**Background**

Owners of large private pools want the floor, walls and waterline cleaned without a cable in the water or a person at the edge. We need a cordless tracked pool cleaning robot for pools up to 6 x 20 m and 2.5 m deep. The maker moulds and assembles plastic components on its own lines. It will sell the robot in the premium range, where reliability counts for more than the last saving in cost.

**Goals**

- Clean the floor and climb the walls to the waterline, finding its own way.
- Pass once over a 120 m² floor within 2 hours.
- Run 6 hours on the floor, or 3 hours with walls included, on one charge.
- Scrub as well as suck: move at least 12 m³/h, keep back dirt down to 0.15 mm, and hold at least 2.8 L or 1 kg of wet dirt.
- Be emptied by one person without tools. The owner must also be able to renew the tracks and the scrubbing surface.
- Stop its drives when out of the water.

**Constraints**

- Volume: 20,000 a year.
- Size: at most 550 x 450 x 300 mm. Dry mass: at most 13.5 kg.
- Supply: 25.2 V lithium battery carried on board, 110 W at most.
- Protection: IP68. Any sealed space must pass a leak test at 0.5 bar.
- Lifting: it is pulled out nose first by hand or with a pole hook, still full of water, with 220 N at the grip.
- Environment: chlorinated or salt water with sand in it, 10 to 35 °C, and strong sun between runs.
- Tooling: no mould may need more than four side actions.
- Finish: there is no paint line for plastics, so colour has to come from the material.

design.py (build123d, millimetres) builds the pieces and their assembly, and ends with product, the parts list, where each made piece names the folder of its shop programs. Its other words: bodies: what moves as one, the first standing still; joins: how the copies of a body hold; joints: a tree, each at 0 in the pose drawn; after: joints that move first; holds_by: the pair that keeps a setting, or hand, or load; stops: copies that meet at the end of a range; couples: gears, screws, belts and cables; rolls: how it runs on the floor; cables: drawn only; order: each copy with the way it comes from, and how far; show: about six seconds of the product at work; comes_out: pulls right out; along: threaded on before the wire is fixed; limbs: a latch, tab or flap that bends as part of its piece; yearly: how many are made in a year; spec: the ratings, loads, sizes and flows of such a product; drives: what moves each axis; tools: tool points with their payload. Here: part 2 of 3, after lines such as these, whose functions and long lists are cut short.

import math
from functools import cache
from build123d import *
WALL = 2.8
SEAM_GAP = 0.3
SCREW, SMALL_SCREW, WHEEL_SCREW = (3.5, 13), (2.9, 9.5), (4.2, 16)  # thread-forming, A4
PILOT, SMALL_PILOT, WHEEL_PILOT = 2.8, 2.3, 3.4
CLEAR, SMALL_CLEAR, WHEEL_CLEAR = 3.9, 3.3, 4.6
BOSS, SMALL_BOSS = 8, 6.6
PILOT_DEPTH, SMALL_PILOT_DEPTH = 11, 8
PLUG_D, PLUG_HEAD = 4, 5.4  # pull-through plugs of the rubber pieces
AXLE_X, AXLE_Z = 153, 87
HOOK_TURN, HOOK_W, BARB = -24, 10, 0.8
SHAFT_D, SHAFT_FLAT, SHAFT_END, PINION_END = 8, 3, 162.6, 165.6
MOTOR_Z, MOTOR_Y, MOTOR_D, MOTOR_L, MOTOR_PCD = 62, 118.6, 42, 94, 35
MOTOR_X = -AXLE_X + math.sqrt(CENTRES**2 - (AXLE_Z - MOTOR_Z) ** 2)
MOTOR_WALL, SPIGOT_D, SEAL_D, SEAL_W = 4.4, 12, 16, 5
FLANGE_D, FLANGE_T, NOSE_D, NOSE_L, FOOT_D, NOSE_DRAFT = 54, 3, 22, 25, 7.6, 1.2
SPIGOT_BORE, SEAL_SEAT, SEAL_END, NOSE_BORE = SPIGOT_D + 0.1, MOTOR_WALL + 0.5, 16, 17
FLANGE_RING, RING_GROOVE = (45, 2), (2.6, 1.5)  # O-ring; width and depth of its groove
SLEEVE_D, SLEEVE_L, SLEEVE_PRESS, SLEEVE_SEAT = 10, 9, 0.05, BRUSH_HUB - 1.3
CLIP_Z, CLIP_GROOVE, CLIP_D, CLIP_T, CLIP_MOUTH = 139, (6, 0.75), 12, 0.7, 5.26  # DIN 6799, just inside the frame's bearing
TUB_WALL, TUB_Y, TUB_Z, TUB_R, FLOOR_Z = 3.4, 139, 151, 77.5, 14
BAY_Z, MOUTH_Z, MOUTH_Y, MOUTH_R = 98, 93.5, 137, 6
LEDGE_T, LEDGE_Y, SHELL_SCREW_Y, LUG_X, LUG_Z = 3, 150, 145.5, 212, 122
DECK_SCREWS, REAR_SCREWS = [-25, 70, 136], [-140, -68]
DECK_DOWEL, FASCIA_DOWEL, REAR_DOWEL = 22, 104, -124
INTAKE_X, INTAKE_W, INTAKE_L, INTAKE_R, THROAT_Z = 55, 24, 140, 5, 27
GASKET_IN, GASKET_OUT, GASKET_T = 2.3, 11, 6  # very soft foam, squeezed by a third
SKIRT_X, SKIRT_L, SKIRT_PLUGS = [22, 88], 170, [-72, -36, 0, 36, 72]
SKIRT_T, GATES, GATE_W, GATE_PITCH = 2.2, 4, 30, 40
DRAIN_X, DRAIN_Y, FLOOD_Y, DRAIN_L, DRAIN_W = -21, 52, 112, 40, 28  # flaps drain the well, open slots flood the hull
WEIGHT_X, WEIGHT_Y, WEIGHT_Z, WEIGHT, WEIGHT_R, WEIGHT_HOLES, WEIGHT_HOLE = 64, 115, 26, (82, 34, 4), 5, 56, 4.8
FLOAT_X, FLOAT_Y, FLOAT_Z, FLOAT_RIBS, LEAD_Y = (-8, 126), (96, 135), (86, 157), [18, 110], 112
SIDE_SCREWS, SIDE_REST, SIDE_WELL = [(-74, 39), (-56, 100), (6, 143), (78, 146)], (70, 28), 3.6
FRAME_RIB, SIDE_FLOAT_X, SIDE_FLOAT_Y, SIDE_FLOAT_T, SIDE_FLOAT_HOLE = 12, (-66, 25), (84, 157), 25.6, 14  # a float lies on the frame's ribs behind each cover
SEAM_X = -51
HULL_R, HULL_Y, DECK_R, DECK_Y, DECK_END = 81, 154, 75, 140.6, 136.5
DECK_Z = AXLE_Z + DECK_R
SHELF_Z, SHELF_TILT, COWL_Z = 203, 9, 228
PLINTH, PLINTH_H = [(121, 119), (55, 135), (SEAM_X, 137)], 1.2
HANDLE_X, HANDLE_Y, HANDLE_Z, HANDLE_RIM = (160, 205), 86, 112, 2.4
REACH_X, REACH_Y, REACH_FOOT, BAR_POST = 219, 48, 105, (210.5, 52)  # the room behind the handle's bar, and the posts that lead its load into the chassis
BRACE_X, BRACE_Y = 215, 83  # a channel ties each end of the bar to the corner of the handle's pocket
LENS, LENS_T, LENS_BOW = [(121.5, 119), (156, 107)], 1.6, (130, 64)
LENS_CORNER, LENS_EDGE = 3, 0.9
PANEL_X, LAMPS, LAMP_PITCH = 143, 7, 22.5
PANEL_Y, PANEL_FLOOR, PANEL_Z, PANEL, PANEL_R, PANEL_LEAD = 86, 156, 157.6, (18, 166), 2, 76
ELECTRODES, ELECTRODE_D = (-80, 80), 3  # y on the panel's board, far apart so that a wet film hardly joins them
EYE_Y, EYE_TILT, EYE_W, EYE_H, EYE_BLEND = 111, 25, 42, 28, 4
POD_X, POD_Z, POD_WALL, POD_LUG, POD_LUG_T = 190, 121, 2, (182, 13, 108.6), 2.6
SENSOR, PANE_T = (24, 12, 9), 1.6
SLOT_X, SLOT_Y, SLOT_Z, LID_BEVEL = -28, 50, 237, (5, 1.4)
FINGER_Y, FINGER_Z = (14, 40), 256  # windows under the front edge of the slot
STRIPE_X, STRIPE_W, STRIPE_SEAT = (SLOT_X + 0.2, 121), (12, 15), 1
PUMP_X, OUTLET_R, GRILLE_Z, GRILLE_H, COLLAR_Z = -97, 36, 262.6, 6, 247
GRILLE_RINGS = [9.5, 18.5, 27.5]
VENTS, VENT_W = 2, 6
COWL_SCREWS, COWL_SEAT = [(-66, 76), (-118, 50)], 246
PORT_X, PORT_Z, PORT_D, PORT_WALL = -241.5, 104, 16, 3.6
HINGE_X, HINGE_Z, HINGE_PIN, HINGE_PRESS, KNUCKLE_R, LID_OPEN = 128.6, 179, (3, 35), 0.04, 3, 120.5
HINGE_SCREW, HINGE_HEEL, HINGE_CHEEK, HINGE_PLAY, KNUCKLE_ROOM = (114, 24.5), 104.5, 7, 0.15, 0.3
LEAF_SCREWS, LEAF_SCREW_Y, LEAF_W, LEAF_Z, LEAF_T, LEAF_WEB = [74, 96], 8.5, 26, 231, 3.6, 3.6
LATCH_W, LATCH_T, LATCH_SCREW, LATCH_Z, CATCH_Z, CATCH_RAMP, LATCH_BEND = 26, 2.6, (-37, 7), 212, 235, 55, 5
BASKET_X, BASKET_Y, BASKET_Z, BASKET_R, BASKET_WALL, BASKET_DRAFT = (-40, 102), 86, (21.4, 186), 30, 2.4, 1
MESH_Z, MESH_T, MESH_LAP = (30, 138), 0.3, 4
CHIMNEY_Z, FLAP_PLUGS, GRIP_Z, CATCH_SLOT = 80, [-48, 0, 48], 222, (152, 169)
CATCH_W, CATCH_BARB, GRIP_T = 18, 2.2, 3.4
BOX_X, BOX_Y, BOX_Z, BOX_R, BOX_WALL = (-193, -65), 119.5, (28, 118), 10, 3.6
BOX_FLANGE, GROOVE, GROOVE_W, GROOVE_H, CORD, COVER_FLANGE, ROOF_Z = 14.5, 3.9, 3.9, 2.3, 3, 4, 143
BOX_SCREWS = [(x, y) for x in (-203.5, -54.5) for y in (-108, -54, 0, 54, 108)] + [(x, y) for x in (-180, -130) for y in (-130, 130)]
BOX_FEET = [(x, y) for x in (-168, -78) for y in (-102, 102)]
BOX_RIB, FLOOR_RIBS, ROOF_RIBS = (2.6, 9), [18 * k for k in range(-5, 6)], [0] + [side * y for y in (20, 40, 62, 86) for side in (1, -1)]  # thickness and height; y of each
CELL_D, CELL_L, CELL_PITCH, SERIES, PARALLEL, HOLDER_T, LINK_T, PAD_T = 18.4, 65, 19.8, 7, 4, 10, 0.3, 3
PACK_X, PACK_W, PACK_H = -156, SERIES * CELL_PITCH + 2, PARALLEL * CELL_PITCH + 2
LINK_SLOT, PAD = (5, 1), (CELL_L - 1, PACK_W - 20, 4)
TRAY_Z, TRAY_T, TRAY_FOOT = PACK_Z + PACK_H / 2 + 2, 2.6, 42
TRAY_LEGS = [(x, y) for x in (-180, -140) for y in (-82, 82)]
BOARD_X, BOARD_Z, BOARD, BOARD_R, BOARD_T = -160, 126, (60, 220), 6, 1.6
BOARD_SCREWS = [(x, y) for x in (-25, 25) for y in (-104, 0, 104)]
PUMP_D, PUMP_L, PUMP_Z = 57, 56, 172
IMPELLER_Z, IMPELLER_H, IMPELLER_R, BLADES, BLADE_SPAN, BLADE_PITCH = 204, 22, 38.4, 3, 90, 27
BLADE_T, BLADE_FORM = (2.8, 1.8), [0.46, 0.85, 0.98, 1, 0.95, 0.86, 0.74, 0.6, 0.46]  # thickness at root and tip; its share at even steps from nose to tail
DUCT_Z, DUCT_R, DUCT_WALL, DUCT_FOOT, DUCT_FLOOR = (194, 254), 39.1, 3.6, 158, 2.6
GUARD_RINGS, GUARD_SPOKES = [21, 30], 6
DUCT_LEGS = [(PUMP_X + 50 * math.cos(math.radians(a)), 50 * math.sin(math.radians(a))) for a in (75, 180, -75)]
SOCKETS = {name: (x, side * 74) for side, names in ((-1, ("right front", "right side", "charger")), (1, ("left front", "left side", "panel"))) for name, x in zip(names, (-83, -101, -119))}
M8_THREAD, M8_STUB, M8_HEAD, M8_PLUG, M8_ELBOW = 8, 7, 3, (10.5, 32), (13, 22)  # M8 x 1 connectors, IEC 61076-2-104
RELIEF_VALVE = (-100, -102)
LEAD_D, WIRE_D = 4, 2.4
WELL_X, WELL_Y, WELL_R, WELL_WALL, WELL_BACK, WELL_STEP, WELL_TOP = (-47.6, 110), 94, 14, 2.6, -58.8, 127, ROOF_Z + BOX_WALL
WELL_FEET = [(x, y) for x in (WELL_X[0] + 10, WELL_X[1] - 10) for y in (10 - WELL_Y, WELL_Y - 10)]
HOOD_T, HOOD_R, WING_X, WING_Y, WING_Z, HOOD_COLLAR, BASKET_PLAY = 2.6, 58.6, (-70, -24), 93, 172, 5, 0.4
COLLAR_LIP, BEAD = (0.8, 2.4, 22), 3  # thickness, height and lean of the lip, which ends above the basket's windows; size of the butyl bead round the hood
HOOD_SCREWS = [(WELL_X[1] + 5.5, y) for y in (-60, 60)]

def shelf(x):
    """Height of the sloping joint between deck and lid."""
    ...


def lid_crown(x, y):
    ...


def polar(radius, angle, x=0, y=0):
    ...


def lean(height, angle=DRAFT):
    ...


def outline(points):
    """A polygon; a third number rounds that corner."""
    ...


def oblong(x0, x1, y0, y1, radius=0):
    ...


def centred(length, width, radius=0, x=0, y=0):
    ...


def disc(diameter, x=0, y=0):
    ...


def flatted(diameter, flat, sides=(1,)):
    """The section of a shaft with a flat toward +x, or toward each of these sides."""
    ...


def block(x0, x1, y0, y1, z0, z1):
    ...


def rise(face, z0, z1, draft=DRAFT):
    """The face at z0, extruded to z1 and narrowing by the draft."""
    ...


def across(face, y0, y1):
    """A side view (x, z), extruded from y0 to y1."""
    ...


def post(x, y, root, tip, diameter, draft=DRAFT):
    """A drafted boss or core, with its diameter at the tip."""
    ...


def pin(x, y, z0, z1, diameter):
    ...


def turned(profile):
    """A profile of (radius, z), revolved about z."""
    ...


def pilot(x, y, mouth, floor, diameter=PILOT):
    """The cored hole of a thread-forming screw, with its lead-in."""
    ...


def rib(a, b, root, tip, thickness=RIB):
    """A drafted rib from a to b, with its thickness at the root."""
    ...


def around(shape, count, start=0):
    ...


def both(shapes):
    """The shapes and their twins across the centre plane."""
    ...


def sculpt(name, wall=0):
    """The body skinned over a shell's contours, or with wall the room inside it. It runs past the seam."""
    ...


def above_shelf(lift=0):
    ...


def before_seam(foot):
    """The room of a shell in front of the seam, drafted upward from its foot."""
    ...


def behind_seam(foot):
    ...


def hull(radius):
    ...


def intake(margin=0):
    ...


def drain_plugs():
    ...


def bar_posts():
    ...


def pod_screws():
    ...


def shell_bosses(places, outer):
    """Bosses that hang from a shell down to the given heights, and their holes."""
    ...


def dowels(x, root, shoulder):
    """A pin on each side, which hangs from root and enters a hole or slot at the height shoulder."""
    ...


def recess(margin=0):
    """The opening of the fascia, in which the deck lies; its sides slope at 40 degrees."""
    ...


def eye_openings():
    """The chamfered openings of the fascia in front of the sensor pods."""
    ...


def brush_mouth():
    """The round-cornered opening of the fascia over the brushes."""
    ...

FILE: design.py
def make_fascia():
    room = before_seam(AXLE_Z + SEAM_GAP)
    bosses, holes = shell_bosses([(x, TUB_Z + LEDGE_T) for x in DECK_SCREWS] + [(LUG_X, LUG_Z)], hull(HULL_R - 1.2))
    with BuildPart() as fascia:
        add(hull(HULL_R) & room)
        add(eye_openings(), mode=Mode.SUBTRACT)
        fillet([edge for edge in fascia.edges(Select.LAST) if all(abs(math.hypot((edge @ t).X - AXLE_X, (edge @ t).Z - AXLE_Z) - HULL_R) < 0.01 for t in (0, 0.5, 1)) and abs((edge @ 0.5).Y) < HULL_Y - 5 and MOUTH_Z < (edge @ 0.5).Z < TUB_Z], EYE_BLEND)
        add([hull(DECK_R + 0.2), hull(HULL_R - WALL) - recess(3.4)], mode=Mode.SUBTRACT)
        add(bosses + dowels(FASCIA_DOWEL, DECK_Z + 3, TUB_Z + LEDGE_T))
        add([recess(), brush_mouth(), *holes], mode=Mode.SUBTRACT)
    return fascia.part


def handle_pocket(wall=0):
    x0, x1 = HANDLE_X[0] - wall, HANDLE_X[1] + wall
    plan = outline([(x0, -HANDLE_Y - wall, 26 + wall), (x1, -HANDLE_Y - wall, 5 + wall), (x1, HANDLE_Y + wall, 5 + wall), (x0, HANDLE_Y + wall, 26 + wall)])
    pocket = rise(plan, DECK_Z + 2, HANDLE_Z - wall, 1.5)
    return pocket.fillet(3 + wall, pocket.faces().sort_by(Axis.Z)[0].edges())


def handle_reach(wall=0):
    """The room under the deck's nose in which fingers or a pole's hook catch behind the handle's bar; with wall, the hood over it."""
    side_view = outline([(HANDLE_X[1] - 6, REACH_FOOT), (REACH_X + 3, REACH_FOOT), (REACH_X + 3, TUB_Z), (HANDLE_X[1] + 1.5, TUB_Z)])
    if wall:
        return rise(oblong(HANDLE_X[1] - 1, REACH_X + wall, -REACH_Y - wall, REACH_Y + wall, 0), TUB_Z, REACH_FOOT) & hull(DECK_R)
    return rise(oblong(HANDLE_X[0], REACH_X - 0.4, -REACH_Y + 0.4, REACH_Y - 0.4, 3), REACH_FOOT, TUB_Z) & across(side_view, -HANDLE_Y, HANDLE_Y) & hull(DECK_R - TUB_WALL)


def handle_braces():
    channel = rise(oblong(HANDLE_X[1] - 1, BRACE_X, BAR_POST[1], BRACE_Y), TUB_Z, HANDLE_Z) & hull(DECK_R)
    room = rise(oblong(HANDLE_X[0], BRACE_X - WALL, REACH_Y, BRACE_Y - WALL, 1.5), HANDLE_Z, TUB_Z) & hull(DECK_R - WALL)
    return both([channel - room])


def panel_pips():
    """The board stands on these while it is potted."""
    return [post(PANEL_X + x, y, PANEL_FLOOR, PANEL_Z, 2.4) for x in (-6, 6) for y in (-60, 0, 60)]


def panel_pocket(wall=0):
    return rise(centred(PANEL[0] + 2.4 + 2 * wall, 2 * (PANEL_Y + wall), 2 + wall, PANEL_X), DECK_Z + 2, PANEL_FLOOR - wall, 1)


def basket_plan(margin=0):
    return oblong(BASKET_X[0] - margin, BASKET_X[1] + margin, -BASKET_Y - margin, BASKET_Y + margin, BASKET_R + margin)


def deck_body(wall=0):
    """The deck with its turret; with wall, the room under it."""
    plate = hull(DECK_R - wall) & rise(centred(700, 2 * (DECK_Y - wall)), DECK_END - 10, 200) & across(outline([(-80, TUB_Z - wall), (183 + wall, TUB_Z - wall), (205, DECK_END - wall), (260, DECK_END - wall), (260, 200), (-80, 200)]), -200, 200)
    return plate.fuse((sculpt("turret", wall) - above_shelf(-wall)) & block(-80, 200, -200, 200, DECK_Z - 5, 260))


def leaf_screws():
    return [(x, side * LEAF_SCREW_Y) for x in LEAF_SCREWS for side in (1, -1)]


def hinge_screws():
    return [(HINGE_SCREW[0], side * HINGE_SCREW[1]) for side in (1, -1)]


def make_deck():
    plinth = outline([(x, y) for x, y in PLINTH] + [(x, -y) for x, y in PLINTH[::-1]])
    with BuildPart() as deck:
        add(deck_body())
        add([rise(plinth, DECK_Z - 1, DECK_Z + PLINTH_H, 10), *both([block(SEAM_X - 5, 150, DECK_Y - 2, LEDGE_Y, TUB_Z, TUB_Z + LEDGE_T)])])
        add(before_seam(DECK_END - 1), mode=Mode.INTERSECT)
        add(deck_body(WALL), mode=Mode.SUBTRACT)
        add([shape & hull(DECK_R) for shape in (handle_pocket(WALL), panel_pocket(2.2))] + [post(x, y, HINGE_Z, HINGE_Z - 10, SMALL_BOSS) for x, y in hinge_screws()]
            + both([post(HINGE_HEEL + 1.5, LEAF_W / 2 + 2.5, shelf(HINGE_HEEL) - 1.5, HINGE_Z, 3), rib((FLOAT_X[0] + 8, FLOAT_Y[1] - 7), (FLOAT_X[1] - 8, FLOAT_Y[1] - 7), DECK_Z - 0.5, FLOAT_Z[1])]))
        add([handle_reach(TUB_WALL), *handle_braces(), *dowels(DECK_DOWEL, TUB_Z + 1, TUB_Z)] + [(post(x, y, TUB_Z, BAY_Z + 1.5, BOSS) + post(x, y, BAY_Z + 1.5, BAY_Z + 0.5, BOSS - 1.4, 35)) & hull(DECK_R) for x, y in bar_posts()])
        add(handle_pocket(), mode=Mode.SUBTRACT)
        fillet([edge for edge in deck.edges(Select.LAST) if all(abs(math.hypot((edge @ t).X - AXLE_X, (edge @ t).Z - AXLE_Z) - DECK_R) < 0.01 for t in (0, 0.5, 1))
                and HANDLE_X[0] - 1 < (edge @ 0.5).X < HANDLE_X[1] and abs((edge @ 0.5).Y) < HANDLE_Y + 0.1], HANDLE_RIM)
        add([post(x, y, BAY_Z, DECK_END - 5.5, 3.4) for x, y in bar_posts()] + [handle_reach(), panel_pocket(), rise(basket_plan(1.2), DECK_Z + 5, 220, 0), pin(PANEL_X, PANEL_LEAD, PANEL_FLOOR - 3, PANEL_FLOOR, LEAD_D + 0.1)], mode=Mode.SUBTRACT)
        add(panel_pips())
        add(across(outline([(118.6, 177), (123, 172.2), (123, 177)]), -40, 40), mode=Mode.SUBTRACT)  # clears the lid's chin as it swings
        add([pilot(x, y, HINGE_Z, HINGE_Z - SMALL_PILOT_DEPTH, SMALL_PILOT) for x, y in hinge_screws()] + both([pin(x, SHELL_SCREW_Y, TUB_Z, TUB_Z + LEDGE_T, CLEAR) for x in DECK_SCREWS + [FASCIA_DOWEL]]), mode=Mode.SUBTRACT)
    return deck.part


def electrode_pins(play=0):
    """The room of the water electrodes, from the panel's board to the top of the lens."""
    return [pin(PANEL_X, y, PANEL_Z + BOARD_T, DECK_Z + LENS_T, ELECTRODE_D + play) for y in ELECTRODES]


def lens_ribs():  # locate the lens in the pocket
    return [rib((PANEL_X - 8, y), (PANEL_X + 8, y), DECK_Z, DECK_Z - 2.5, 1.2) for y in (PANEL_Y - 0.8, 0.8 - PANEL_Y)]


def make_panel_lens():
    (rear, wide), (front, narrow), (bow, tangent) = *LENS, LENS_BOW
    with BuildPart() as lens:
        with BuildSketch(Plane.XY.offset(DECK_Z)) as plan:
            with BuildLine():
                Polyline((rear, tangent), (rear, wide), (front, narrow), (front, -narrow), (rear, -wide), (rear, -tangent))
                ThreePointArc((rear, -tangent), (bow, 0), (rear, tangent))
            make_face()
            fillet(plan.vertices().group_by(Axis.X)[-1], LENS_CORNER)
        extrude(amount=LENS_T, dir=(0, 0, 1))
        fillet([edge for edge in lens.edges().group_by(Axis.Z)[-1] if abs((edge @ 0.5).Y) > narrow - LENS_CORNER and (edge @ 0.5).X > bow or (edge @ 0.5).X > front - 1], LENS_EDGE)
        add(lens_ribs())
        add(electrode_pins(0.2), mode=Mode.SUBTRACT)
    return lens.part


def rear_body(wall=0):
    return (hull(HULL_R - wall) & block(-300, 0, -200, 200, AXLE_Z - 5, 200)).fuse(sculpt("hump", wall)) & block(-300, 0, -200, 200, AXLE_Z - 2, COWL_Z - wall)


def cowl_screws():
    return [(x, side * y) for x, y in COWL_SCREWS for side in (1, -1)]


def cowl_wells(wall=0):
    """The hollow towers of the rear shell, up which the cowl's screws go."""
    return [post(x, y, COWL_Z - WALL, COWL_SEAT - WALL + wall, 8.4 + 1.6 * wall, 1) for x, y in cowl_screws()]


def port_place():
    """The charge socket's seat, with z pointing to the rear."""
    return Plane((PORT_X, 0, PORT_Z), x_dir=(0, 0, 1), z_dir=(-1, 0, 0)).location


def make_rear_shell():
    bosses, holes = shell_bosses([(x, TUB_Z) for x in REAR_SCREWS] + [(-LUG_X, LUG_Z)], hull(HULL_R - 1.2))
    with BuildPart() as shell:
        add(rear_body() & behind_seam(AXLE_Z + SEAM_GAP))
        add(rear_body(WALL), mode=Mode.SUBTRACT)
        add(bosses + dowels(REAR_DOWEL, AXLE_Z + HULL_R - 1.2, TUB_Z) + cowl_wells(WALL) + [rise(oblong(PORT_X - 0.3, PORT_X + PORT_WALL, -15, 15), PORT_Z + 15, AXLE_Z + SEAM_GAP, 0)])
        add([*holes, rise(disc(2 * (DUCT_R + DUCT_WALL + 1.2), PUMP_X).fuse(oblong(PUMP_X, 0, -30, 30)).clean().face(), COWL_Z - WALL, COWL_Z, 0)] + cowl_wells()
            + [pin(x, y, COWL_SEAT - WALL, COWL_SEAT, CLEAR) for x, y in cowl_screws()], mode=Mode.SUBTRACT)
        add([shape.moved(port_place()) for shape in port_cuts()], mode=Mode.SUBTRACT)
    return shell.part


def port_cuts():
    return [pin(0, 0, -PORT_WALL, 0, PORT_D + 0.2), post(0, 0, 6, 0, PORT_D + 9)]


def cowl_body(wall=0):
    return sculpt("cowl", wall) & rise(oblong(-300, SEAM_X - SEAM_GAP - wall, -200, 200), COWL_Z - wall, 280)


def latch_notch():
    return across(oblong(SEAM_X - 4, SEAM_X + 1, COWL_Z - 1, CATCH_Z), -10, 10) & rise(centred(200, 16), COWL_Z - 1, 270)


def cowl_vents():  # notches in the collar, under the grille's rim, which let the air out of the cowl as the robot sinks
    notch = rise(centred(VENT_W + 2, VENT_W, 0, OUTLET_R + 1), COLLAR_Z, GRILLE_Z - GRILLE_H, 4)
    return [vent.moved(Pos(PUMP_X, 0)) for vent in around(notch, VENTS)]


def make_cowl():
    with BuildPart() as cowl:
        add(cowl_body())
        add(cowl_body(WALL), mode=Mode.SUBTRACT)
        # collar of the outlet and screw bosses
        add([shape & sculpt("cowl", 1) for shape in [post(PUMP_X, 0, 266, COLLAR_Z, 2 * OUTLET_R + 4.6, 1.5)] + [post(x, y, 266, COWL_SEAT, BOSS - 0.8) for x, y in cowl_screws()]])
        add([post(PUMP_X, 0, 266, GRILLE_Z - GRILLE_H, 2 * OUTLET_R + 0.3, 1.5), post(PUMP_X, 0, GRILLE_Z - GRILLE_H, COLLAR_Z, 2 * OUTLET_R - 2.2, 1.5), latch_notch(), *cowl_vents()]
            + [pilot(x, y, COWL_SEAT, COWL_SEAT + PILOT_DEPTH + 0.5) for x, y in cowl_screws()], mode=Mode.SUBTRACT)
    return cowl.part


def make_grille():
    foot, leg = GRILLE_Z - GRILLE_H, OUTLET_R - 1.3
    ring = lambda radius, width: turned([(radius - width / 2, foot), (radius + width / 2, foot), (radius + width / 2 - 0.15, GRILLE_Z), (radius - width / 2 + 0.15, GRILLE_Z)])
    barb = turned([(leg - 1.7, foot), (leg, foot), (leg, COLLAR_Z + 0.5), (leg + BARB, COLLAR_Z + 0.5), (leg + BARB, COLLAR_Z - 1.2), (leg - 0.4, COLLAR_Z - 3.4), (leg - 1.4, COLLAR_Z - 3.4)])
    with BuildPart() as grille:
        add([ring(OUTLET_R - 1.5, 3)] + [ring(radius, 2.2) for radius in GRILLE_RINGS])
        add(around(rib((0, 0), (GRILLE_RINGS[0], 0), foot, GRILLE_Z), 3, 60) + [post(0, 0, foot, GRILLE_Z, 3.4)] + around(rib((GRILLE_RINGS[0], 0), (OUTLET_R - 1.5, 0), foot, foot + 3, 1.8), 6))
        add(around(barb & rise(oblong(20, 40, -3.5, 3.5), foot, COLLAR_Z - 4), 3, 30))
        add(grille_notches(), mode=Mode.SUBTRACT)
    return grille.part


def grille_notches():
    """The gaps in the rim through which the mould forms the barbs, with the 45 degree ramps that let the grille be pulled out."""
    leg = OUTLET_R - 1.3
    return around(turned([(leg - 0.1, COLLAR_Z + 0.2), (leg + 3, COLLAR_Z - 2.9), (leg + 3, GRILLE_Z + 2), (leg - 0.25, GRILLE_Z + 2)]) & rise(oblong(20, 44, -3.8, 3.8), GRILLE_Z + 2, COLLAR_Z - 4), 3, 30)


def finger_pocket(wall=0):
    return rise(oblong(SEAM_X - 30, SLOT_X + wall, -SLOT_Y - wall, SLOT_Y + wall, 11 + wall), 268, SLOT_Z - wall, 2)


def stripe_plan(margin=0):
    (rear, front), (narrow, wide) = STRIPE_X, STRIPE_W
    return outline([(rear - margin, -narrow / 2 - margin), (front + margin, -wide / 2 - margin, 5), (front + margin, wide / 2 + margin, 5), (rear - margin, narrow / 2 + margin)])


def latch_screws():
    return [(LATCH_SCREW[0], side * LATCH_SCREW[1]) for side in (1, -1)]


def finger_windows():
    return both([rise(oblong(SLOT_X - 2, SLOT_X + 6, *FINGER_Y), SLOT_Z - 7, FINGER_Z, 1)])


def lid_bevel():
    """What the chamfer takes off the lid's rear edge."""
    width, depth = LID_BEVEL
    section = lambda x, wall: (sculpt("lid", wall) & Plane.YZ.offset(x) * oblong(-200, 200, SHELF_Z - 3, 300)).face().outer_wire()
    return block(SEAM_X, SEAM_X + width, -200, 200, SHELF_Z - 2, 300) - Solid.make_loft([section(SEAM_X, depth), section(SEAM_X + width, -0.2)], True)


def knuckle_room():  # inside the lid's chin
    radius, half = KNUCKLE_R + KNUCKLE_ROOM, HINGE_PIN[1] / 2 + 2 * KNUCKLE_ROOM
    top, foot = HINGE_Z + radius, shelf(HINGE_X) - WALL
    side_view = outline([(HINGE_X - radius, foot), (HINGE_X + radius + lean(top - foot), foot), (HINGE_X + radius, top, radius), (HINGE_X - radius, top)])
    return across(side_view, -2 * half, 2 * half) & rise(centred(4 * radius, 2 * (half + lean(top - foot)), 0, HINGE_X), foot, top + 1)


def make_lid():
    skin = sculpt("lid", 1.9)
    with BuildPart() as lid:
        add(sculpt("lid") & before_seam(160) & above_shelf())
        add([sculpt("lid", WALL) - finger_pocket(2.4), lid_bevel()], mode=Mode.SUBTRACT)
        # bosses of hinge and latch, and the rib that holds the basket down
        add([shape & skin for shape in [post(x, y, 260, LEAF_Z, SMALL_BOSS) for x, y in leaf_screws()] + [rib((17, 0), (45, 0), 268, GRIP_Z + 0.1, 2.2)]]
            + [post(x, y, SLOT_Z - 1, LATCH_Z, SMALL_BOSS) for x, y in latch_screws()] + [rib((x, y), (SLOT_X + 1, y), SLOT_Z - 1, LATCH_Z + 2) for x, y in latch_screws()])
        add([finger_pocket(), *finger_windows(), knuckle_room(), block(SEAM_X - 1, SEAM_X + 6, -LATCH_W / 2 - 0.6, LATCH_W / 2 + 0.6, SLOT_Z - 3, SLOT_Z)] + [pilot(x, y, LEAF_Z, lid_crown(x, y) - 5, SMALL_PILOT) for x, y in leaf_screws()]
            + [pilot(x, y, LATCH_Z, SLOT_Z - 2.4, SMALL_PILOT) for x, y in latch_screws()], mode=Mode.SUBTRACT)
        add(rise(stripe_plan(0.15), 225, 270, 0).fuse(block(SLOT_X - 2, SLOT_X + 1, -STRIPE_W[0] / 2 - 0.15, STRIPE_W[0] / 2 + 0.15, 225, 270)) - sculpt("lid", STRIPE_SEAT), mode=Mode.SUBTRACT)
    return lid.part


def make_stripe():
    with BuildPart() as stripe:
        with BuildSketch(Plane.XY.offset(225)):
            add(stripe_plan())
        extrude(amount=45)
        add(sculpt("lid", -0.5), mode=Mode.INTERSECT)
        add(sculpt("lid", STRIPE_SEAT - 0.05), mode=Mode.SUBTRACT)
    return stripe.part


def make_latch():  # a detent: its ramp lets go of the cowl when the fingers lift the lid with about 20 N
    back, foot, edge, tip = SEAM_X + 0.9, LATCH_Z - LATCH_T, SEAM_X - SEAM_GAP - lean(CATCH_Z - COWL_Z), SEAM_X - 2
    ramp = lambda x: (x, CATCH_Z + (x - edge) * math.tan(math.radians(CATCH_RAMP)))
    with BuildPart() as latch:
        add(across(outline([(back, foot), (SLOT_X - 3, foot), (SLOT_X - 3, LATCH_Z), (back + 1.9, LATCH_Z, 1), (back + 1.6, SLOT_Z), (back + 0.3, SLOT_Z)]), -20, 20) & rise(centred(200, LATCH_W), foot, SLOT_Z))
        add(across(outline([(back + 1, CATCH_Z - 11), (back + 1, ramp(back)[1]), ramp(back), ramp(tip), (tip, ramp(tip)[1] - 0.6)]), -6, 6))
        add([pin(x, y, foot, LATCH_Z, SMALL_CLEAR) for x, y in latch_screws()], mode=Mode.SUBTRACT)
    return latch.part


def make_hinge_leaf():  # drawn as a side view
    first, last = LEAF_SCREWS
    strap = outline([(last, LEAF_Z), (last + 13, LEAF_Z, 6), (120, 214, 6), (123.8, 189.5, 6), (HINGE_X + 1.7, HINGE_Z + 1.3), (HINGE_X - 1.7, HINGE_Z - 0.9), (120.2, 187.8, 9), (116.4, 213, 3), (last + 11, LEAF_Z - LEAF_T, 3), (last, LEAF_Z - LEAF_T)])
    plate = oblong(first - 6, last + 6, LEAF_Z - LEAF_T, LEAF_Z)
    web = outline([(first - 4, LEAF_Z - 1), (last + 11, LEAF_Z - 1), (118.5, 213), (122, 188.5), (HINGE_X - 2, HINGE_Z + 2.5), (118, HINGE_Z + 5), (first - 4, LEAF_Z - LEAF_T - 2)])
    with BuildPart() as leaf:
        for side in (1, -1):
            add([rise(strap, 0, side * LEAF_W / 2), rise(plate, 0, side * (LEAF_SCREW_Y + 4.5)), rise(web, 0, side * LEAF_WEB / 2), rise(disc(2 * KNUCKLE_R, HINGE_X, HINGE_Z), 0, side * LEAF_W / 2)])
        add([post(HINGE_X, HINGE_Z, side * LEAF_W / 2, 0, HINGE_PIN[0] + HINGE_PLAY) for side in (1, -1)] + leaf_holes(), mode=Mode.SUBTRACT)
    return leaf.part


def leaf_holes():
    return [pin(x, y, LEAF_Z - LEAF_T, LEAF_Z, SMALL_CLEAR).moved(Rot(-90, 0, 0)) for x, y in leaf_screws()]


def make_hinge_block():
    inner, outer, (x, y) = LEAF_W / 2 + 0.25, HINGE_PIN[1] / 2, HINGE_SCREW
    cheek = outline([(HINGE_HEEL + 1, HINGE_Z), (HINGE_X + 1, HINGE_Z), (HINGE_X + 1, HINGE_Z + 1.8), (x + 4, HINGE_Z + HINGE_CHEEK), (x - 2, HINGE_Z + HINGE_CHEEK), (HINGE_HEEL + 1, HINGE_Z + 2)])
    with BuildPart() as bracket:
        with BuildSketch(Plane.XY.offset(HINGE_Z)):
            add(oblong(HINGE_HEEL, x + 5, -y - 5, y + 5, 4))
            with Locations(*hinge_screws()):
                Circle(SMALL_CLEAR / 2, mode=Mode.SUBTRACT)
        extrude(amount=KNUCKLE_R)
        add(both([across(cheek, inner, outer) & rise(oblong(0, 200, inner + 0.2, outer - 0.2), HINGE_Z, HINGE_Z + HINGE_CHEEK), across(disc(2 * KNUCKLE_R, HINGE_X, HINGE_Z), inner, outer)]))
        add(hinge_bore(), mode=Mode.SUBTRACT)
    return bracket.part


def hinge_bore():
    return across(disc(HINGE_PIN[0] - HINGE_PRESS, HINGE_X, HINGE_Z), -HINGE_PIN[1] / 2, HINGE_PIN[1] / 2)


def pod_frame():
    """The pod's own frame: x across, y up, z forward."""
    return Plane((POD_X, EYE_Y, POD_Z), x_dir=(0, 1, 0), z_dir=(1, 0, 0)).location


def make_pod():  # the funnel behind each front opening
    width, height, web, (lug_x, lug_y, lug_z) = EYE_W - 3, EYE_H - 3, SENSOR[2] + 1, POD_LUG
    floor = lug_z - POD_Z
    with BuildPart() as pod:
        add(rise(centred(width + 0.8, height + 0.8, 4), 42, 0))
        add(hull(HULL_R - WALL - 0.3).moved(pod_frame().inverse()), mode=Mode.INTERSECT)
        add([rise(centred(8, POD_LUG_T, 0, side * lug_y, floor + POD_LUG_T / 2), 0, lug_x - POD_X - 4.5) for side in (1, -1)])
        add([rise(centred(width + 0.8 - 2 * POD_WALL, height + 0.8 - 2 * POD_WALL, 2), 42, web + POD_WALL, 1), rise(centred(width - 2 * POD_WALL, -2 * (floor + POD_LUG_T), 2), 0, web),
             rise(centred(SENSOR[0] - 3, SENSOR[1] - 3, 1), web, web + POD_WALL, 0), *pod_holes()], mode=Mode.SUBTRACT)
    return pod.part


def pod_holes():
    return [pin(x, y, POD_LUG[2], POD_LUG[2] + POD_LUG_T, SMALL_CLEAR).moved(pod_frame().inverse()) for x, y in pod_screws()]


def plugs(places, face, through):
    """Barbed plugs that stand on z = face and are pulled through a wall; through is signed."""
    way = math.copysign(1, through)
    profile = [(0, face), (PLUG_D / 2, face), (PLUG_D / 2, face + through), (PLUG_HEAD / 2, face + through), (PLUG_HEAD / 2, face + through + way * 0.6), (1.2, face + through + way * 3.5), (0, face + through + way * 3.5)]
    return [turned(profile).moved(Pos(x, y)) for x, y in places]


def make_skirt():  # thin fingers throttle the suction; leaves, seeds and pebbles pass the gates between them
    strip = FLOOR_Z - SKIRT_T
    with BuildPart() as skirt:
        add(across(outline([(-5, FLOOR_Z), (7, FLOOR_Z), (6.8, 3), (5.8, 3), (5.5, strip, 0.8), (-5, strip)]), -SKIRT_L / 2, SKIRT_L / 2))
        with Locations((0, 0, strip)), GridLocations(0, GATE_PITCH, 1, GATES):
            Box(20, GATE_W, strip, align=(Align.CENTER, Align.CENTER, Align.MAX), mode=Mode.SUBTRACT)
        add(plugs([(0, y) for y in SKIRT_PLUGS], FLOOR_Z, TUB_WALL))
    return skirt.part


def make_drain_flap():
    with BuildPart() as flap:
        with BuildSketch(Plane.XY.offset(FLOOR_Z)):
            add(oblong(DRAIN_X - DRAIN_L / 2 - 4, drain_plugs()[0][0] + 5, -DRAIN_W / 2 - 4, DRAIN_W / 2 + 4, 4))
        extrude(amount=-1.5)
        add(plugs([(x, y - DRAIN_Y) for x, y in drain_plugs()], FLOOR_Z, TUB_WALL))
    return flap.part


def make_weight():  # trims the nose against the battery
    with BuildPart() as weight:
        with BuildSketch():
            RectangleRounded(*WEIGHT[:2], WEIGHT_R)
            with GridLocations(WEIGHT_HOLES, 0, 2, 1):
                Circle(WEIGHT_HOLE / 2, mode=Mode.SUBTRACT)
        extrude(amount=WEIGHT[2])
    return weight.part


def make_float():
    with BuildPart() as foam:
        with BuildSketch():
            RectangleRounded(FLOAT_X[1] - FLOAT_X[0], FLOAT_Y[1] - FLOAT_Y[0], 6)
        extrude(amount=FLOAT_Z[1] - FLOAT_Z[0], taper=1.5)
        fillet(foam.faces().sort_by(Axis.Z)[-1].edges(), 3)
    return foam.part


def make_side_float():  # z = 0 is its middle, so that it serves both sides; a notch and a hole go over two posts of the frame
    (x, y), hole, radius = *SIDE_SCREWS[1:3], SIDE_FLOAT_HOLE / 2
    plan = oblong(*SIDE_FLOAT_X, *SIDE_FLOAT_Y, 6)
    seats = [oblong(SIDE_FLOAT_X[0] - SIDE_FLOAT_HOLE, x + radius, y - radius, y + radius, radius - 1), disc(SIDE_FLOAT_HOLE, *hole)]
    with BuildPart() as foam:
        for face in (SIDE_FLOAT_T / 2, -SIDE_FLOAT_T / 2):
            add(rise(plan, 0, face, 1.5))
            add([rise(seat, face, 0, 9) for seat in seats], mode=Mode.SUBTRACT)
    return foam.part


# ---- Filter basket

def basket_body(wall=0):
    return rise(basket_plan(-wall), BASKET_Z[1], BASKET_Z[0] + wall, BASKET_DRAFT)


def basket_walls():
    """For each wall: the place of its inner face at mid height, with z inward and y up, and the width of its mesh."""
    middle, centre = sum(MESH_Z) / 2, sum(BASKET_X) / 2
    inset = BASKET_WALL + lean(BASKET_Z[1] - middle, BASKET_DRAFT)
    length, width = BASKET_X[1] - BASKET_X[0], 2 * BASKET_Y
    return [(Pos(centre, 0, middle) * Rot(0, 0, turn) * Pos(0, reach / 2 - inset) * Rot(90 - BASKET_DRAFT, 0, 0), span - 2 * BASKET_R)
            for turn, reach, span in ((0, width, length), (180, width, length), (90, length, width), (270, length, width))]


def basket_windows(span, depth):
    """The openings of one wall, in its own frame."""
    wide, high = (span - 2 * MESH_LAP - 6) / 2, (MESH_Z[1] - MESH_Z[0] - 12) / 3
    return [rise(centred(wide, high, 3, i * (wide + 6) / 2, j * (high + 6)), -depth, 0.2, 4) for i in (-1, 1) for j in (-1, 0, 1)]


def chimney(wall=0):
    return rise(intake(3.2 + wall), BASKET_Z[0], CHIMNEY_Z - 2.2 + wall)


def flap_plugs():
    return [(INTAKE_X - INTAKE_W / 2 + 2, y) for y in FLAP_PLUGS]


def catch_slots():
    """The windows in which a finger presses the lid's buttons."""
    return both([across(oblong(-CATCH_W / 2 - 1, CATCH_W / 2 + 1, *CATCH_SLOT, 1), BASKET_Y - 4, BASKET_Y + 1).moved(Pos(sum(BASKET_X) / 2, 0))])


def make_basket():
    with BuildPart() as basket:
        add(basket_body())
        add(basket_body(BASKET_WALL), mode=Mode.SUBTRACT)
        add(chimney(2.2))
        add([chimney(), rise(centred(INTAKE_W - 4, INTAKE_L - 4, 4, INTAKE_X + 4), CHIMNEY_Z - 3, CHIMNEY_Z, 0)] + [pin(x, y, CHIMNEY_Z - 3, CHIMNEY_Z, PLUG_D) for x, y in flap_plugs()], mode=Mode.SUBTRACT)
        add([window.moved(place) for place, span in basket_walls() for window in basket_windows(span, BASKET_WALL + 1)] + catch_slots(), mode=Mode.SUBTRACT)
    return basket.part


def mesh(width, height):
    with BuildPart() as cloth:
        with BuildSketch():
            RectangleRounded(width, height, 2)
        extrude(amount=MESH_T)
    return cloth.part


def make_side_mesh():
    return mesh(basket_walls()[0][1], MESH_Z[1] - MESH_Z[0] + 2 * MESH_LAP)


def make_end_mesh():
    return mesh(basket_walls()[2][1], MESH_Z[1] - MESH_Z[0] + 2 * MESH_LAP)


def catch_windows():
    """The gaps in the basket lid through which the mould forms its barbs."""
    edge = BASKET_Y - BASKET_WALL - 0.45
    return both([rise(centred(CATCH_W + 1.4, 6, 0, sum(BASKET_X) / 2, edge + 3 - 0.25), BASKET_Z[1] + 5, CATCH_SLOT[1] - 0.2)])

def lengthwise(face, x0, x1):
    """A front view (y, z), extruded from x0 to x1, both taken from the middle of the basket."""
    return Solid.extrude(Plane.YZ.offset(sum(BASKET_X) / 2 + x0) * face, (x1 - x0, 0, 0))


def grip_hole():
    return oblong(-36, 36, BASKET_Z[1] + 6, GRIP_Z - 10, 8)


def make_basket_lid():
    centre, rim, top, edge = sum(BASKET_X) / 2, BASKET_Z[1], BASKET_Z[1] + 2.4, BASKET_Y - BASKET_WALL - 0.45
    low, high = CATCH_SLOT[0] + 0.6, CATCH_SLOT[1] - 0.2
    hook = outline([(edge - 2.2, rim), (edge, rim), (edge, high), (edge + CATCH_BARB, high), (edge + CATCH_BARB - 0.2, low + 6), (edge - 0.5, low), (edge - 1.7, low)])
    with BuildPart() as lid:
        with BuildSketch(Plane.XY.offset(rim)):
            add(basket_plan())
        extrude(amount=top - rim)
        add(rise(basket_plan(-BASKET_WALL - 0.3), rim, rim - 4) - rise(basket_plan(-BASKET_WALL - 2), rim - 4, rim) - rise(centred(CATCH_W + 7, 200, 0, centre), rim - 5, rim, 0))
        add(both([lengthwise(hook, -CATCH_W, CATCH_W) & rise(centred(CATCH_W, 200, 0, centre), rim, low)]))
        # the grip is a beam from hook to hook
        add(lengthwise(outline([(1 - edge, top), (edge - 1, top), (edge - 3, top + 10, 5), (44, GRIP_Z, 12), (-44, GRIP_Z, 12), (3 - edge, top + 10, 5)]), -3, 3) & rise(centred(GRIP_T, 400, 0, centre), top, GRIP_Z + 1))
        add([*catch_windows(), lengthwise(grip_hole(), -3, 3)], mode=Mode.SUBTRACT)
    return lid.part


def make_inlet_flap():
    with BuildPart() as flap:
        with BuildSketch(Plane.XY.offset(CHIMNEY_Z)):
            add(intake(4.5))
        extrude(amount=1.2)
        add(plugs(flap_plugs(), CHIMNEY_Z, -2.2))
    return flap.part


def make_intake_gasket():
    with BuildPart() as gasket:
        with BuildSketch(Plane.XY.offset(FLOOR_Z + TUB_WALL)):
            add(intake(GASKET_OUT))
            add(intake(GASKET_IN), mode=Mode.SUBTRACT)  # stretched over the throat
        extrude(amount=GASKET_T)
    return gasket.part


# ---- Dry box

def box_plan(margin=0):
    return oblong(BOX_X[0] - margin, BOX_X[1] + margin, -BOX_Y - margin, BOX_Y + margin, BOX_R + margin)


def box_flange():
    return oblong(BOX_X[0] - BOX_FLANGE, BOX_X[1] + BOX_FLANGE, -BOX_Y - BOX_FLANGE, BOX_Y + BOX_FLANGE, 14)


def box_room(inset=0):
    """The room inside the box, or with inset the box's body out to that depth of its wall."""
    return rise(box_plan(inset), BOX_Z[1], BOX_Z[0] + BOX_WALL - inset)


def motor_screws():
    return [polar(MOTOR_PCD / 2, 45 + 90 * k) for k in range(4)]


def sealed_hole(x, y, inner, outer):
    """The hole of an M4 screw whose head, at z = outer, squeezes a 4 x 1 O-ring."""
    return pin(x, y, inner, outer, 4.2) + pin(x, y, outer - 0.8, outer, 6.5)


def flange_casting():  # z = 0 is the motor's face
    """A plate in the water, whose boss and four feet reach through the wall and draw the heat from the motor's face."""
    top, nose = MOTOR_WALL + FLANGE_T, NOSE_D / 2
    return turned([(0, 0), (nose, 0), (nose + lean(MOTOR_WALL, 2), MOTOR_WALL), (FLANGE_D / 2, MOTOR_WALL), (FLANGE_D / 2 - lean(FLANGE_T, 1), top), (nose + lean(NOSE_L - top, NOSE_DRAFT), top, 1.5),
                   (nose, NOSE_L - 0.6), (nose - 0.6, NOSE_L), (0, NOSE_L)]).fuse(*(post(x, y, MOTOR_WALL, 0, FOOT_D, 2) for x, y in motor_screws())).cut(*(sealed_hole(x, y, 0, top) + post(x, y, 0, top - 0.8, 4.2, 3) for x, y in motor_screws())).clean()


def flange_bore():
    """(radius, z) from the nose's mouth to the motor's face: room for the pinion's hub, the seat of two lip seals, and the motor's spigot."""
    return [(NOSE_BORE / 2 + 0.3, NOSE_L), (NOSE_BORE / 2, NOSE_L - 0.3), (NOSE_BORE / 2, SEAL_END + 1.5), (SEAL_D / 2, SEAL_END), (SEAL_D / 2, SEAL_SEAT), (SPIGOT_BORE / 2, SEAL_SEAT), (SPIGOT_BORE / 2, 0)]


def make_motor_flange():
    with BuildPart() as flange:
        add(flange_casting())
        with BuildSketch(Plane.XZ):
            add(outline([(0, NOSE_L), *flange_bore(), (0, 0)]))
        revolve(axis=Axis.Z, mode=Mode.SUBTRACT)
    return flange.part


def flange_seat(face):
    """What a wall leaves free for the flange of a motor whose face lies at z = face: five holes and the groove of its O-ring."""
    outside, inner, (wide, deep) = face + MOTOR_WALL, FLANGE_RING[0] / 2, RING_GROOVE
    return [pin(0, 0, face, outside, NOSE_D + 0.8), pin(0, 0, outside - deep, outside, 2 * (inner + wide)) - pin(0, 0, face, outside, 2 * inner)] + [pin(x, y, face, outside, FOOT_D + 0.7) for x, y in motor_screws()]


def floor_ribs():
    """Ribs across the short span; at the rear they follow the round of the chassis."""
    (thickness, height), foot = BOX_RIB, BOX_Z[0]
    side_view = outline([(BOX_X[0] - 2, foot + 1), (BOX_X[0] - 2, foot - 0.5), (BOX_X[0] + 14, foot - height), (BOX_X[1] + 2, foot - height), (BOX_X[1] + 2.4, foot + 1)])
    return [across(side_view, y - 2, y + 2) & rib((BOX_X[0] - 5, y), (BOX_X[1] + 5, y), foot + 1, foot - height, thickness) for y in FLOOR_RIBS]


def roof_ribs(play=0):
    (thickness, height), roof = BOX_RIB, ROOF_Z + BOX_WALL
    return [rib((BOX_X[0] - 2 - play, y), (BOX_X[1] + 2 + play, y), roof - 1, roof + height + play, thickness + 2 * play) for y in ROOF_RIBS]


def motor_rails():
    """The two undrafted strips of the wall that a drive motor's face is screwed to."""
    reach = motor_screws()[0][0]
    return [block(MOTOR_X + x - 3, MOTOR_X + x + 3, MOTOR_Y, BOX_Y + 1, BOX_Z[0], MOTOR_Z + reach + 3) for x in (-reach, reach)]


def make_dry_box():
    floor, rim, outside = BOX_Z[0] + BOX_WALL, BOX_Z[1], MOTOR_Y + MOTOR_WALL
    motor = Plane.XZ.location * Pos(MOTOR_X, MOTOR_Z)
    with BuildPart() as box:
        add([box_room(BOX_WALL), rise(box_flange(), rim, rim - 4.4)] + [post(x, y, rim - 1, rim - 13, BOSS - 0.4) for x, y in BOX_SCREWS] + [post(x, y, floor - 1, FLOOR_Z + TUB_WALL, BOSS + 1) for x, y in BOX_FEET])
        add(floor_ribs() + both([post(0, 0, MOTOR_Y + 1, outside, FLANGE_D).moved(motor)]))
        add(box_room() - both(motor_rails()), mode=Mode.SUBTRACT)
        # bosses of the tray, and ribs that locate the battery
        add([post(x, y, floor, TRAY_FOOT, BOSS) for x, y in TRAY_LEGS] + [rib((PACK_X - 25, y), (PACK_X + 25, y), floor, floor + 14, 2.6) for y in (PACK_W / 2 + 1.6, -PACK_W / 2 - 1.6)]
            + [rib((PACK_X + way * (CELL_L / 2 + 0.1), y), (PACK_X + way * (CELL_L / 2 + 5), y), floor, floor + 6, 2.4) for way in (1, -1) for y in (-50, -20, 20, 50)])
        add([rise(box_plan(GROOVE + GROOVE_W / 2), rim - GROOVE_H, rim, 0) - rise(box_plan(GROOVE - GROOVE_W / 2), rim - GROOVE_H, rim, 0)] + [pilot(x, y, rim, rim - PILOT_DEPTH) for x, y in BOX_SCREWS]
            + [pilot(x, y, FLOOR_Z + TUB_WALL, FLOOR_Z + TUB_WALL + PILOT_DEPTH) for x, y in BOX_FEET] + [pilot(x, y, TRAY_FOOT, TRAY_FOOT - 11.5) for x, y in TRAY_LEGS], mode=Mode.SUBTRACT)
        add(both([shape.moved(motor) for shape in flange_seat(MOTOR_Y)]), mode=Mode.SUBTRACT)
    return box.part


def make_box_seal():
    with BuildPart() as seal:
        path = box_plan(GROOVE).outer_wire().moved(Pos(0, 0, BOX_Z[1] - GROOVE_H + CORD / 2))
        with BuildSketch(Plane(path @ 0, z_dir=path % 0)):
            Circle(CORD / 2)
        sweep(path=path)
    return seal.part


def cover_room(inset=0):
    return rise(box_plan(inset), BOX_Z[1], ROOF_Z + inset, 1).fuse(post(PUMP_X, 0, BOX_Z[1] + 6, PUMP_Z + inset * MOTOR_WALL / BOX_WALL, PUMP_D + 2 + 2 * inset))


def make_box_cover():
    rim, roof = BOX_Z[1], ROOF_Z + BOX_WALL
    with BuildPart() as cover:
        add([cover_room(BOX_WALL), rise(box_flange(), rim, rim + COVER_FLANGE), *roof_ribs()] + [post(x, y, roof - 1, DUCT_FOOT, BOSS) for x, y in DUCT_LEGS])
        add(cover_room(), mode=Mode.SUBTRACT)
        add([shape.moved(Pos(PUMP_X, 0)) for shape in flange_seat(PUMP_Z)] + [pin(x, y, rim, rim + COVER_FLANGE, CLEAR) for x, y in BOX_SCREWS]
            + [pin(x, y, ROOF_Z, roof, M8_THREAD + 0.2) for x, y in SOCKETS.values()] + [pin(*RELIEF_VALVE, ROOF_Z, roof, 12.2)] + [pilot(x, y, DUCT_FOOT, roof) for x, y in DUCT_LEGS], mode=Mode.SUBTRACT)
    return cover.part


def cell_places():
    """(across, up) of each cell, column by column; a column is four cells in parallel."""
    return [((i - (SERIES - 1) / 2) * CELL_PITCH, (j - (PARALLEL - 1) / 2) * CELL_PITCH) for i in range(SERIES) for j in range(PARALLEL)]


def make_cell_holder():  # z = 0 is the plane of the cells' ends
    with BuildPart() as holder:
        add(rise(centred(PACK_W, PACK_H, 9), 0, -HOLDER_T))
        add([post(x, y, -HOLDER_T, 0, CELL_D + 0.1) for x, y in cell_places()], mode=Mode.SUBTRACT)
        # cores between the cells and along the edges
        columns, rows = ([(k - count / 2) * CELL_PITCH for k in range(1, count)] for count in (SERIES, PARALLEL))
        edges = [(x, way * (PACK_H / 2 - 3.3)) for way in (1, -1) for x in columns] + [(way * (PACK_W / 2 - 3.3), y) for way in (1, -1) for y in rows]
        add([post(x, y, -HOLDER_T, -1.4, 6.2) for x in columns for y in rows] + [post(x, y, -HOLDER_T, -1.4, 3.4) for x, y in edges], mode=Mode.SUBTRACT)
        # bars that stop the cells and part the links
        add([rise(centred(7, PACK_H - 14, 1, (k - SERIES / 2) * CELL_PITCH + shift), 0, 1.6, 0) for k, shift in ((0, 2.5), (2, 0), (4, 0), (6, 0))] + [rise(centred(4, PACK_H - 14, 1, PACK_W / 2 - 2), 0, 1.6, 0)])
    return holder.part


def link_size(columns):
    return (columns - 1) * CELL_PITCH + 7, (PARALLEL - 1) * CELL_PITCH + 10, 1.5


def link(columns):
    """A nickel-plated steel plate that is spot welded to the cells of one or two columns."""
    with BuildPart() as plate:
        with BuildSketch():
            RectangleRounded(*link_size(columns))
            with GridLocations(CELL_PITCH, CELL_PITCH, columns, PARALLEL):
                SlotOverall(*LINK_SLOT, rotation=90, mode=Mode.SUBTRACT)
        extrude(amount=LINK_T)
    return plate.part


def make_series_link():
    return link(2)


def make_end_link():
    return link(1)


def make_battery_pad():
    with BuildPart() as pad:
        with BuildSketch():
            RectangleRounded(*PAD)
        extrude(amount=PAD_T)
    return pad.part


def board_screws():
    return [(BOARD_X + x, y) for x, y in BOARD_SCREWS]


def tray_wells(wall=0):
    return [post(x, y, TRAY_Z + TRAY_T, TRAY_FOOT + TRAY_T - wall, 8.6 + 2 * wall) for x, y in TRAY_LEGS]


def make_tray():  # clamps the battery and carries the main board
    top = TRAY_Z + TRAY_T
    with BuildPart() as tray:
        with BuildSketch(Plane.XY.offset(TRAY_Z)):
            with Locations((BOARD_X, 0)):
                RectangleRounded(*BOARD, BOARD_R)
        extrude(amount=TRAY_T)
        add(tray_wells(TRAY_T) + [post(x, y, top, BOARD_Z, SMALL_BOSS) for x, y in board_screws()] + [rib((BOARD_X + x, -72), (BOARD_X + x, 72), top, top + 3.5, 1.8) for x in (-15, 0, 15)])
        add(tray_wells() + [pin(x, y, TRAY_FOOT, TRAY_FOOT + 3, CLEAR) for x, y in TRAY_LEGS] + [pilot(x, y, BOARD_Z, TRAY_Z, SMALL_PILOT) for x, y in board_screws()], mode=Mode.SUBTRACT)
    return tray.part


def make_main_board():
    with BuildPart() as board:
        with BuildSketch():
            RectangleRounded(*BOARD, BOARD_R)
            with Locations(*BOARD_SCREWS):
                Circle(1.6, mode=Mode.SUBTRACT)
        extrude(amount=BOARD_T)
    return board.part


def make_panel_board():
    with BuildPart() as board:
        with BuildSketch():
            RectangleRounded(*PANEL, PANEL_R)
        extrude(amount=BOARD_T)
    return board.part


# ---- Pump

def blades(drop=0):
    """The left-hand blades, round at the nose and thin at the tail, which lift water as they turn anticlockwise seen from above; with drop, all that lies under their middle."""
    def section(chord, share):
        angle, z, (root, tip) = BLADE_SPAN * (1 - chord), IMPELLER_Z + 6 + BLADE_PITCH * BLADE_SPAN * chord / 360, (share * thickness / 2 for thickness in BLADE_T)
        low, high, reach = ((z - drop, z - drop), (z, z), IMPELLER_R + 2) if drop else ((z - root, z - tip), (z + root, z + tip), IMPELLER_R)
        return Wire.make_polygon([(*polar(radius, angle), height) for radius, height in ((9.5, low[0]), (reach, low[1]), (reach, high[1]), (9.5, high[0]))])
    return around(Solid.make_loft([section(k / (len(BLADE_FORM) - 1), share) for k, share in enumerate(BLADE_FORM)]), BLADES)


def make_impeller():
    top = IMPELLER_Z + IMPELLER_H
    with BuildPart() as impeller:
        with BuildSketch(Plane.XZ):
            add(outline([(9.1, IMPELLER_Z), (11.9, IMPELLER_Z), (11.4, top, 3), (0, top), (0, IMPELLER_Z + 2), (6.1, IMPELLER_Z + 2), (6.5, top - 3), (8.7, top - 3)]))
        revolve(axis=Axis.Z)
        add([under_it - post(0, 0, top, IMPELLER_Z - 1, 21.8, 1.2) for under_it in blades(30)], mode=Mode.SUBTRACT)  # under a blade the hub is drafted the other way
        add(blades())
        add(rise(flatted(SHAFT_D + 0.5, SHAFT_FLAT + 0.25), IMPELLER_Z + 2, top - 3, 0.75), mode=Mode.SUBTRACT)
        with Locations((0, 0, top)):
            CounterSinkHole(1.7, 3.4, 4, 90)  # ISO 10642 M3
    return impeller.part


def well_body(wall=0):
    """The room in the well, or with wall its body; at the back it reaches over the flange of the dry box."""
    shaft = rise(oblong(WELL_X[0] - wall, WELL_X[1] + wall, -WELL_Y - wall, WELL_Y + wall, WELL_R + wall), WELL_TOP, FLOOR_Z + TUB_WALL)
    return shaft.fuse(rise(oblong(WELL_BACK - wall, 0, -WELL_Y - wall, WELL_Y + wall, 2 + wall), WELL_TOP, WELL_STEP + WELL_WALL - wall)).clean()


def make_well():
    floor = FLOOR_Z + TUB_WALL
    sole = rise(oblong(WELL_X[0], WELL_X[1], -WELL_Y, WELL_Y, WELL_R), floor, floor + WELL_WALL, 0) - rise(oblong(WELL_X[0] + 6, WELL_X[1] - 6, 6 - WELL_Y, WELL_Y - 6, WELL_R + 6), floor + WELL_WALL, floor)
    with BuildPart() as well:
        add([well_body(WELL_WALL)] + [post(x, y, WELL_TOP, WELL_TOP - 13, BOSS - 0.4) for x, y in HOOD_SCREWS])
        add(well_body(), mode=Mode.SUBTRACT)
        add([sole] + [post(x, y, floor, floor + 13, BOSS - 0.4) for x, y in WELL_FEET])
        add([pilot(x, y, floor, floor + PILOT_DEPTH) for x, y in WELL_FEET] + [pilot(x, y, WELL_TOP, WELL_TOP - 11.5) for x, y in HOOD_SCREWS], mode=Mode.SUBTRACT)
    return well.part


def duct_wells(wall=0):
    return [post(x, y, DUCT_Z[0] + HOOD_T, DUCT_FOOT + DUCT_FLOOR - wall, 8.4 + 2 * wall) for x, y in DUCT_LEGS]


def hood_body(wall=0):
    """The chamber that stands on the box cover and on the back of the well; with wall, the room under it."""
    roof, neck = DUCT_Z[0] + HOOD_T - wall, HOOD_R - 5 - wall
    hat = rise(disc(2 * (HOOD_R - wall), PUMP_X), WELL_TOP, roof).fuse(rise(oblong(PUMP_X, BASKET_X[0] + 8, -neck, neck), WELL_TOP, roof))
    return hat.fuse(rise(oblong(WING_X[0] + wall, WING_X[1] - wall, wall - WING_Y, WING_Y - wall, 5 - wall), WELL_TOP, WING_Z - wall)).clean()


def hood_opening(wall=0):
    """The collar in which the basket is a close fit."""
    return rise(basket_plan(BASKET_PLAY + wall + lean(14, BASKET_DRAFT)), BASKET_Z[1] + 14, WELL_TOP - HOOD_COLLAR, BASKET_DRAFT)


def make_hood():
    (foot, top), mouth, outer, edge = DUCT_Z, DUCT_Z[0] + HOOD_T, DUCT_R + DUCT_WALL, WELL_Y + WELL_WALL
    plan = outline([(WELL_BACK - WELL_WALL, -edge, 4), (WELL_X[1] + 10, -edge, 24), (WELL_X[1] + 10, edge, 24), (WELL_BACK - WELL_WALL, edge, 4)])
    tube = turned([(DUCT_R + 2, foot), (outer + 2, foot), (outer + 2, mouth), (outer, mouth), (outer - lean(top - mouth, 1), top), (DUCT_R + lean(top - mouth, 1), top), (DUCT_R, mouth)])
    rings = [turned([(radius - 0.8, foot), (radius + 0.8, foot), (radius + 1, mouth), (radius - 1, mouth)]) for radius in GUARD_RINGS]
    hub = post(0, 0, mouth, foot, NOSE_D + 5) - pilot(0, 0, foot, mouth, NOSE_D + 0.35)  # centres the duct on the pump's nose
    spokes = around(rib((NOSE_D / 2 + 1.5, 0), (outer, 0), mouth, foot), GUARD_SPOKES)
    struts = [((x, BASKET_Y + 1), (x, WELL_Y - 0.3)) for x in (-4, 31, 66)] + [((BASKET_X[1] + 1, 25), (WELL_X[1] - 0.3, 25))]
    with BuildPart() as hood:
        add([rise(plan, WELL_TOP, WELL_TOP + HOOD_T), hood_body()])
        add([hood_body(HOOD_T) - hood_opening(HOOD_T), pin(PUMP_X, 0, foot, mouth, 2 * outer + 2)], mode=Mode.SUBTRACT)
        # collar, and struts that keep the suction from drawing the well's walls in
        add([hood_opening(HOOD_T) & block(-100, 200, -100, 100, 0, WELL_TOP)] + both([rib(a, b, WELL_TOP, WELL_TOP - 4) for a, b in struts]))
        with Locations((PUMP_X, 0)):
            add([tube, hub, *rings, *spokes])  # rings and spokes keep fingers from the impeller
        add(duct_wells(DUCT_FLOOR))
        add([hood_opening(), *duct_wells(), *roof_ribs(0.3)] + [pin(x, y, DUCT_FOOT, DUCT_FOOT + 3, CLEAR) for x, y in DUCT_LEGS] + [pin(x, y, WELL_TOP, WELL_TOP + HOOD_T, CLEAR) for x, y in HOOD_SCREWS], mode=Mode.SUBTRACT)
    return hood.part


def make_collar_lip():  # a thin flap that hangs from the edge of the hood's collar and leans on the basket
    (thickness, height, slant), edge = COLLAR_LIP, WELL_TOP - HOOD_COLLAR
    inner = BASKET_PLAY - lean(BASKET_Z[1] - edge, BASKET_DRAFT)
    flap = lambda margin: rise(basket_plan(inner + margin), edge, edge - height, slant)
    with BuildPart() as lip:
        add([rise(basket_plan(inner + HOOD_T), edge, edge - thickness, 0), flap(thickness)])
        add(flap(0), mode=Mode.SUBTRACT)
    return lip.part


# ---- Bought parts

def revolved(profile, *cuts):
    with BuildPart() as part:
        with BuildSketch(Plane.XZ):
            add(outline(profile))
        revolve(axis=Axis.Z)
        if cuts:
            add(list(cuts), mode=Mode.SUBTRACT)
    return part.part


def cross_recess(top, d):
    return [block(-x * d, x * d, -y * d, y * d, top - 0.45 * d, top) for x, y in ((0.5, 0.12), (0.12, 0.5))]


def tapping_screw(d, length):
    return revolved([(0, -length), (0.1 * d, -length), (d / 2, 0.8 * d - length), (d / 2, 0), (0.95 * d, 0), (0.95 * d, 0.48 * d), (0.64 * d, 0.83 * d), (0, 0.83 * d)], *cross_recess(0.83 * d, d))


def make_screw():
    return tapping_screw(*SCREW)


def make_small_screw():
    return tapping_screw(*SMALL_SCREW)


def make_wheel_screw():
    return tapping_screw(*WHEEL_SCREW)


def pan_screw(length):
    return revolved([(0, -length), (1.55, -length), (2, 0.5 - length), (2, 0), (4, 0), (4, 1.4), (2.45, 3.1), (0, 3.1)], *cross_recess(3.1, 4))


def make_motor_screw():
    return pan_screw(14)


def make_electrode():
    radius, height = ELECTRODE_D / 2, DECK_Z + LENS_T - PANEL_Z - BOARD_T
    return revolved([(0, 0), (radius, 0), (radius, height - 0.3), (radius - 0.3, height), (0, height)])


def make_shaft_screw():
    return revolved([(0, -8), (1.2, -8), (1.5, -7.7), (1.5, -1.86), (3.36, 0), (0, 0)], rise(outline([polar(1.155, 60 * k) for k in range(6)]), -1.2, 0, 0))


def hexagon(flats, z0, z1):
    return rise(outline([polar(flats / math.sqrt(3), 60 * k) for k in range(6)]), z0, z1, 0)


def nut(flats, bore, height):
    with BuildPart() as part:
        with BuildSketch():
            RegularPolygon(flats / 2, 6, major_radius=False)
            Circle(bore / 2, mode=Mode.SUBTRACT)
        extrude(amount=height)
    return part.part


def make_screw_seal():
    with BuildPart() as ring:
        Torus(2.5, 0.5)
    return ring.part


def make_flange_seal():
    with BuildPart() as ring:
        Torus(sum(FLANGE_RING) / 2, FLANGE_RING[1] / 2)
    return ring.part


def make_lip_seal():
    shaft, outer = SHAFT_D / 2, SEAL_D / 2 + 0.12  # the rubber jacket is 0.24 over its bore, the lip 0.4 under its shaft
    return revolved([(shaft + 0.6, 0), (outer - 0.4, 0), (outer, 0.4), (outer, SEAL_W), (outer - 1.2, SEAL_W), (outer - 1.2, 1.4), (shaft + 1.6, 1.4), (shaft + 1.6, SEAL_W - 0.6), (shaft + 0.6, SEAL_W - 0.6), (shaft - 0.2, SEAL_W - 1.4), (shaft - 0.2, SEAL_W - 1.9), (shaft + 0.6, 2)])


def make_sleeve():
    bore, outer = SHAFT_D / 2 + 0.04, SLEEVE_D / 2
    return revolved([(bore, -SLEEVE_L), (outer - 0.4, -SLEEVE_L), (outer, 0.6 - SLEEVE_L), (outer, 0), (7.5, 0), (7.5, 1), (bore + 0.3, 1), (bore, 0.7)])


def make_axle_clip():
    with BuildPart() as clip:
        with BuildSketch():
            Circle(CLIP_D / 2)
            Circle(CLIP_GROOVE[0] / 2, mode=Mode.SUBTRACT)
            Rectangle(CLIP_D, CLIP_MOUTH, align=(Align.MIN, Align.CENTER), mode=Mode.SUBTRACT)
        extrude(amount=CLIP_T)
    return clip.part


def make_hinge_pin():
    radius, length = HINGE_PIN[0] / 2, HINGE_PIN[1]
    return revolved([(0, 0), (radius - 0.3, 0), (radius, 0.3), (radius, length - 0.3), (radius - 0.3, length), (0, length)])
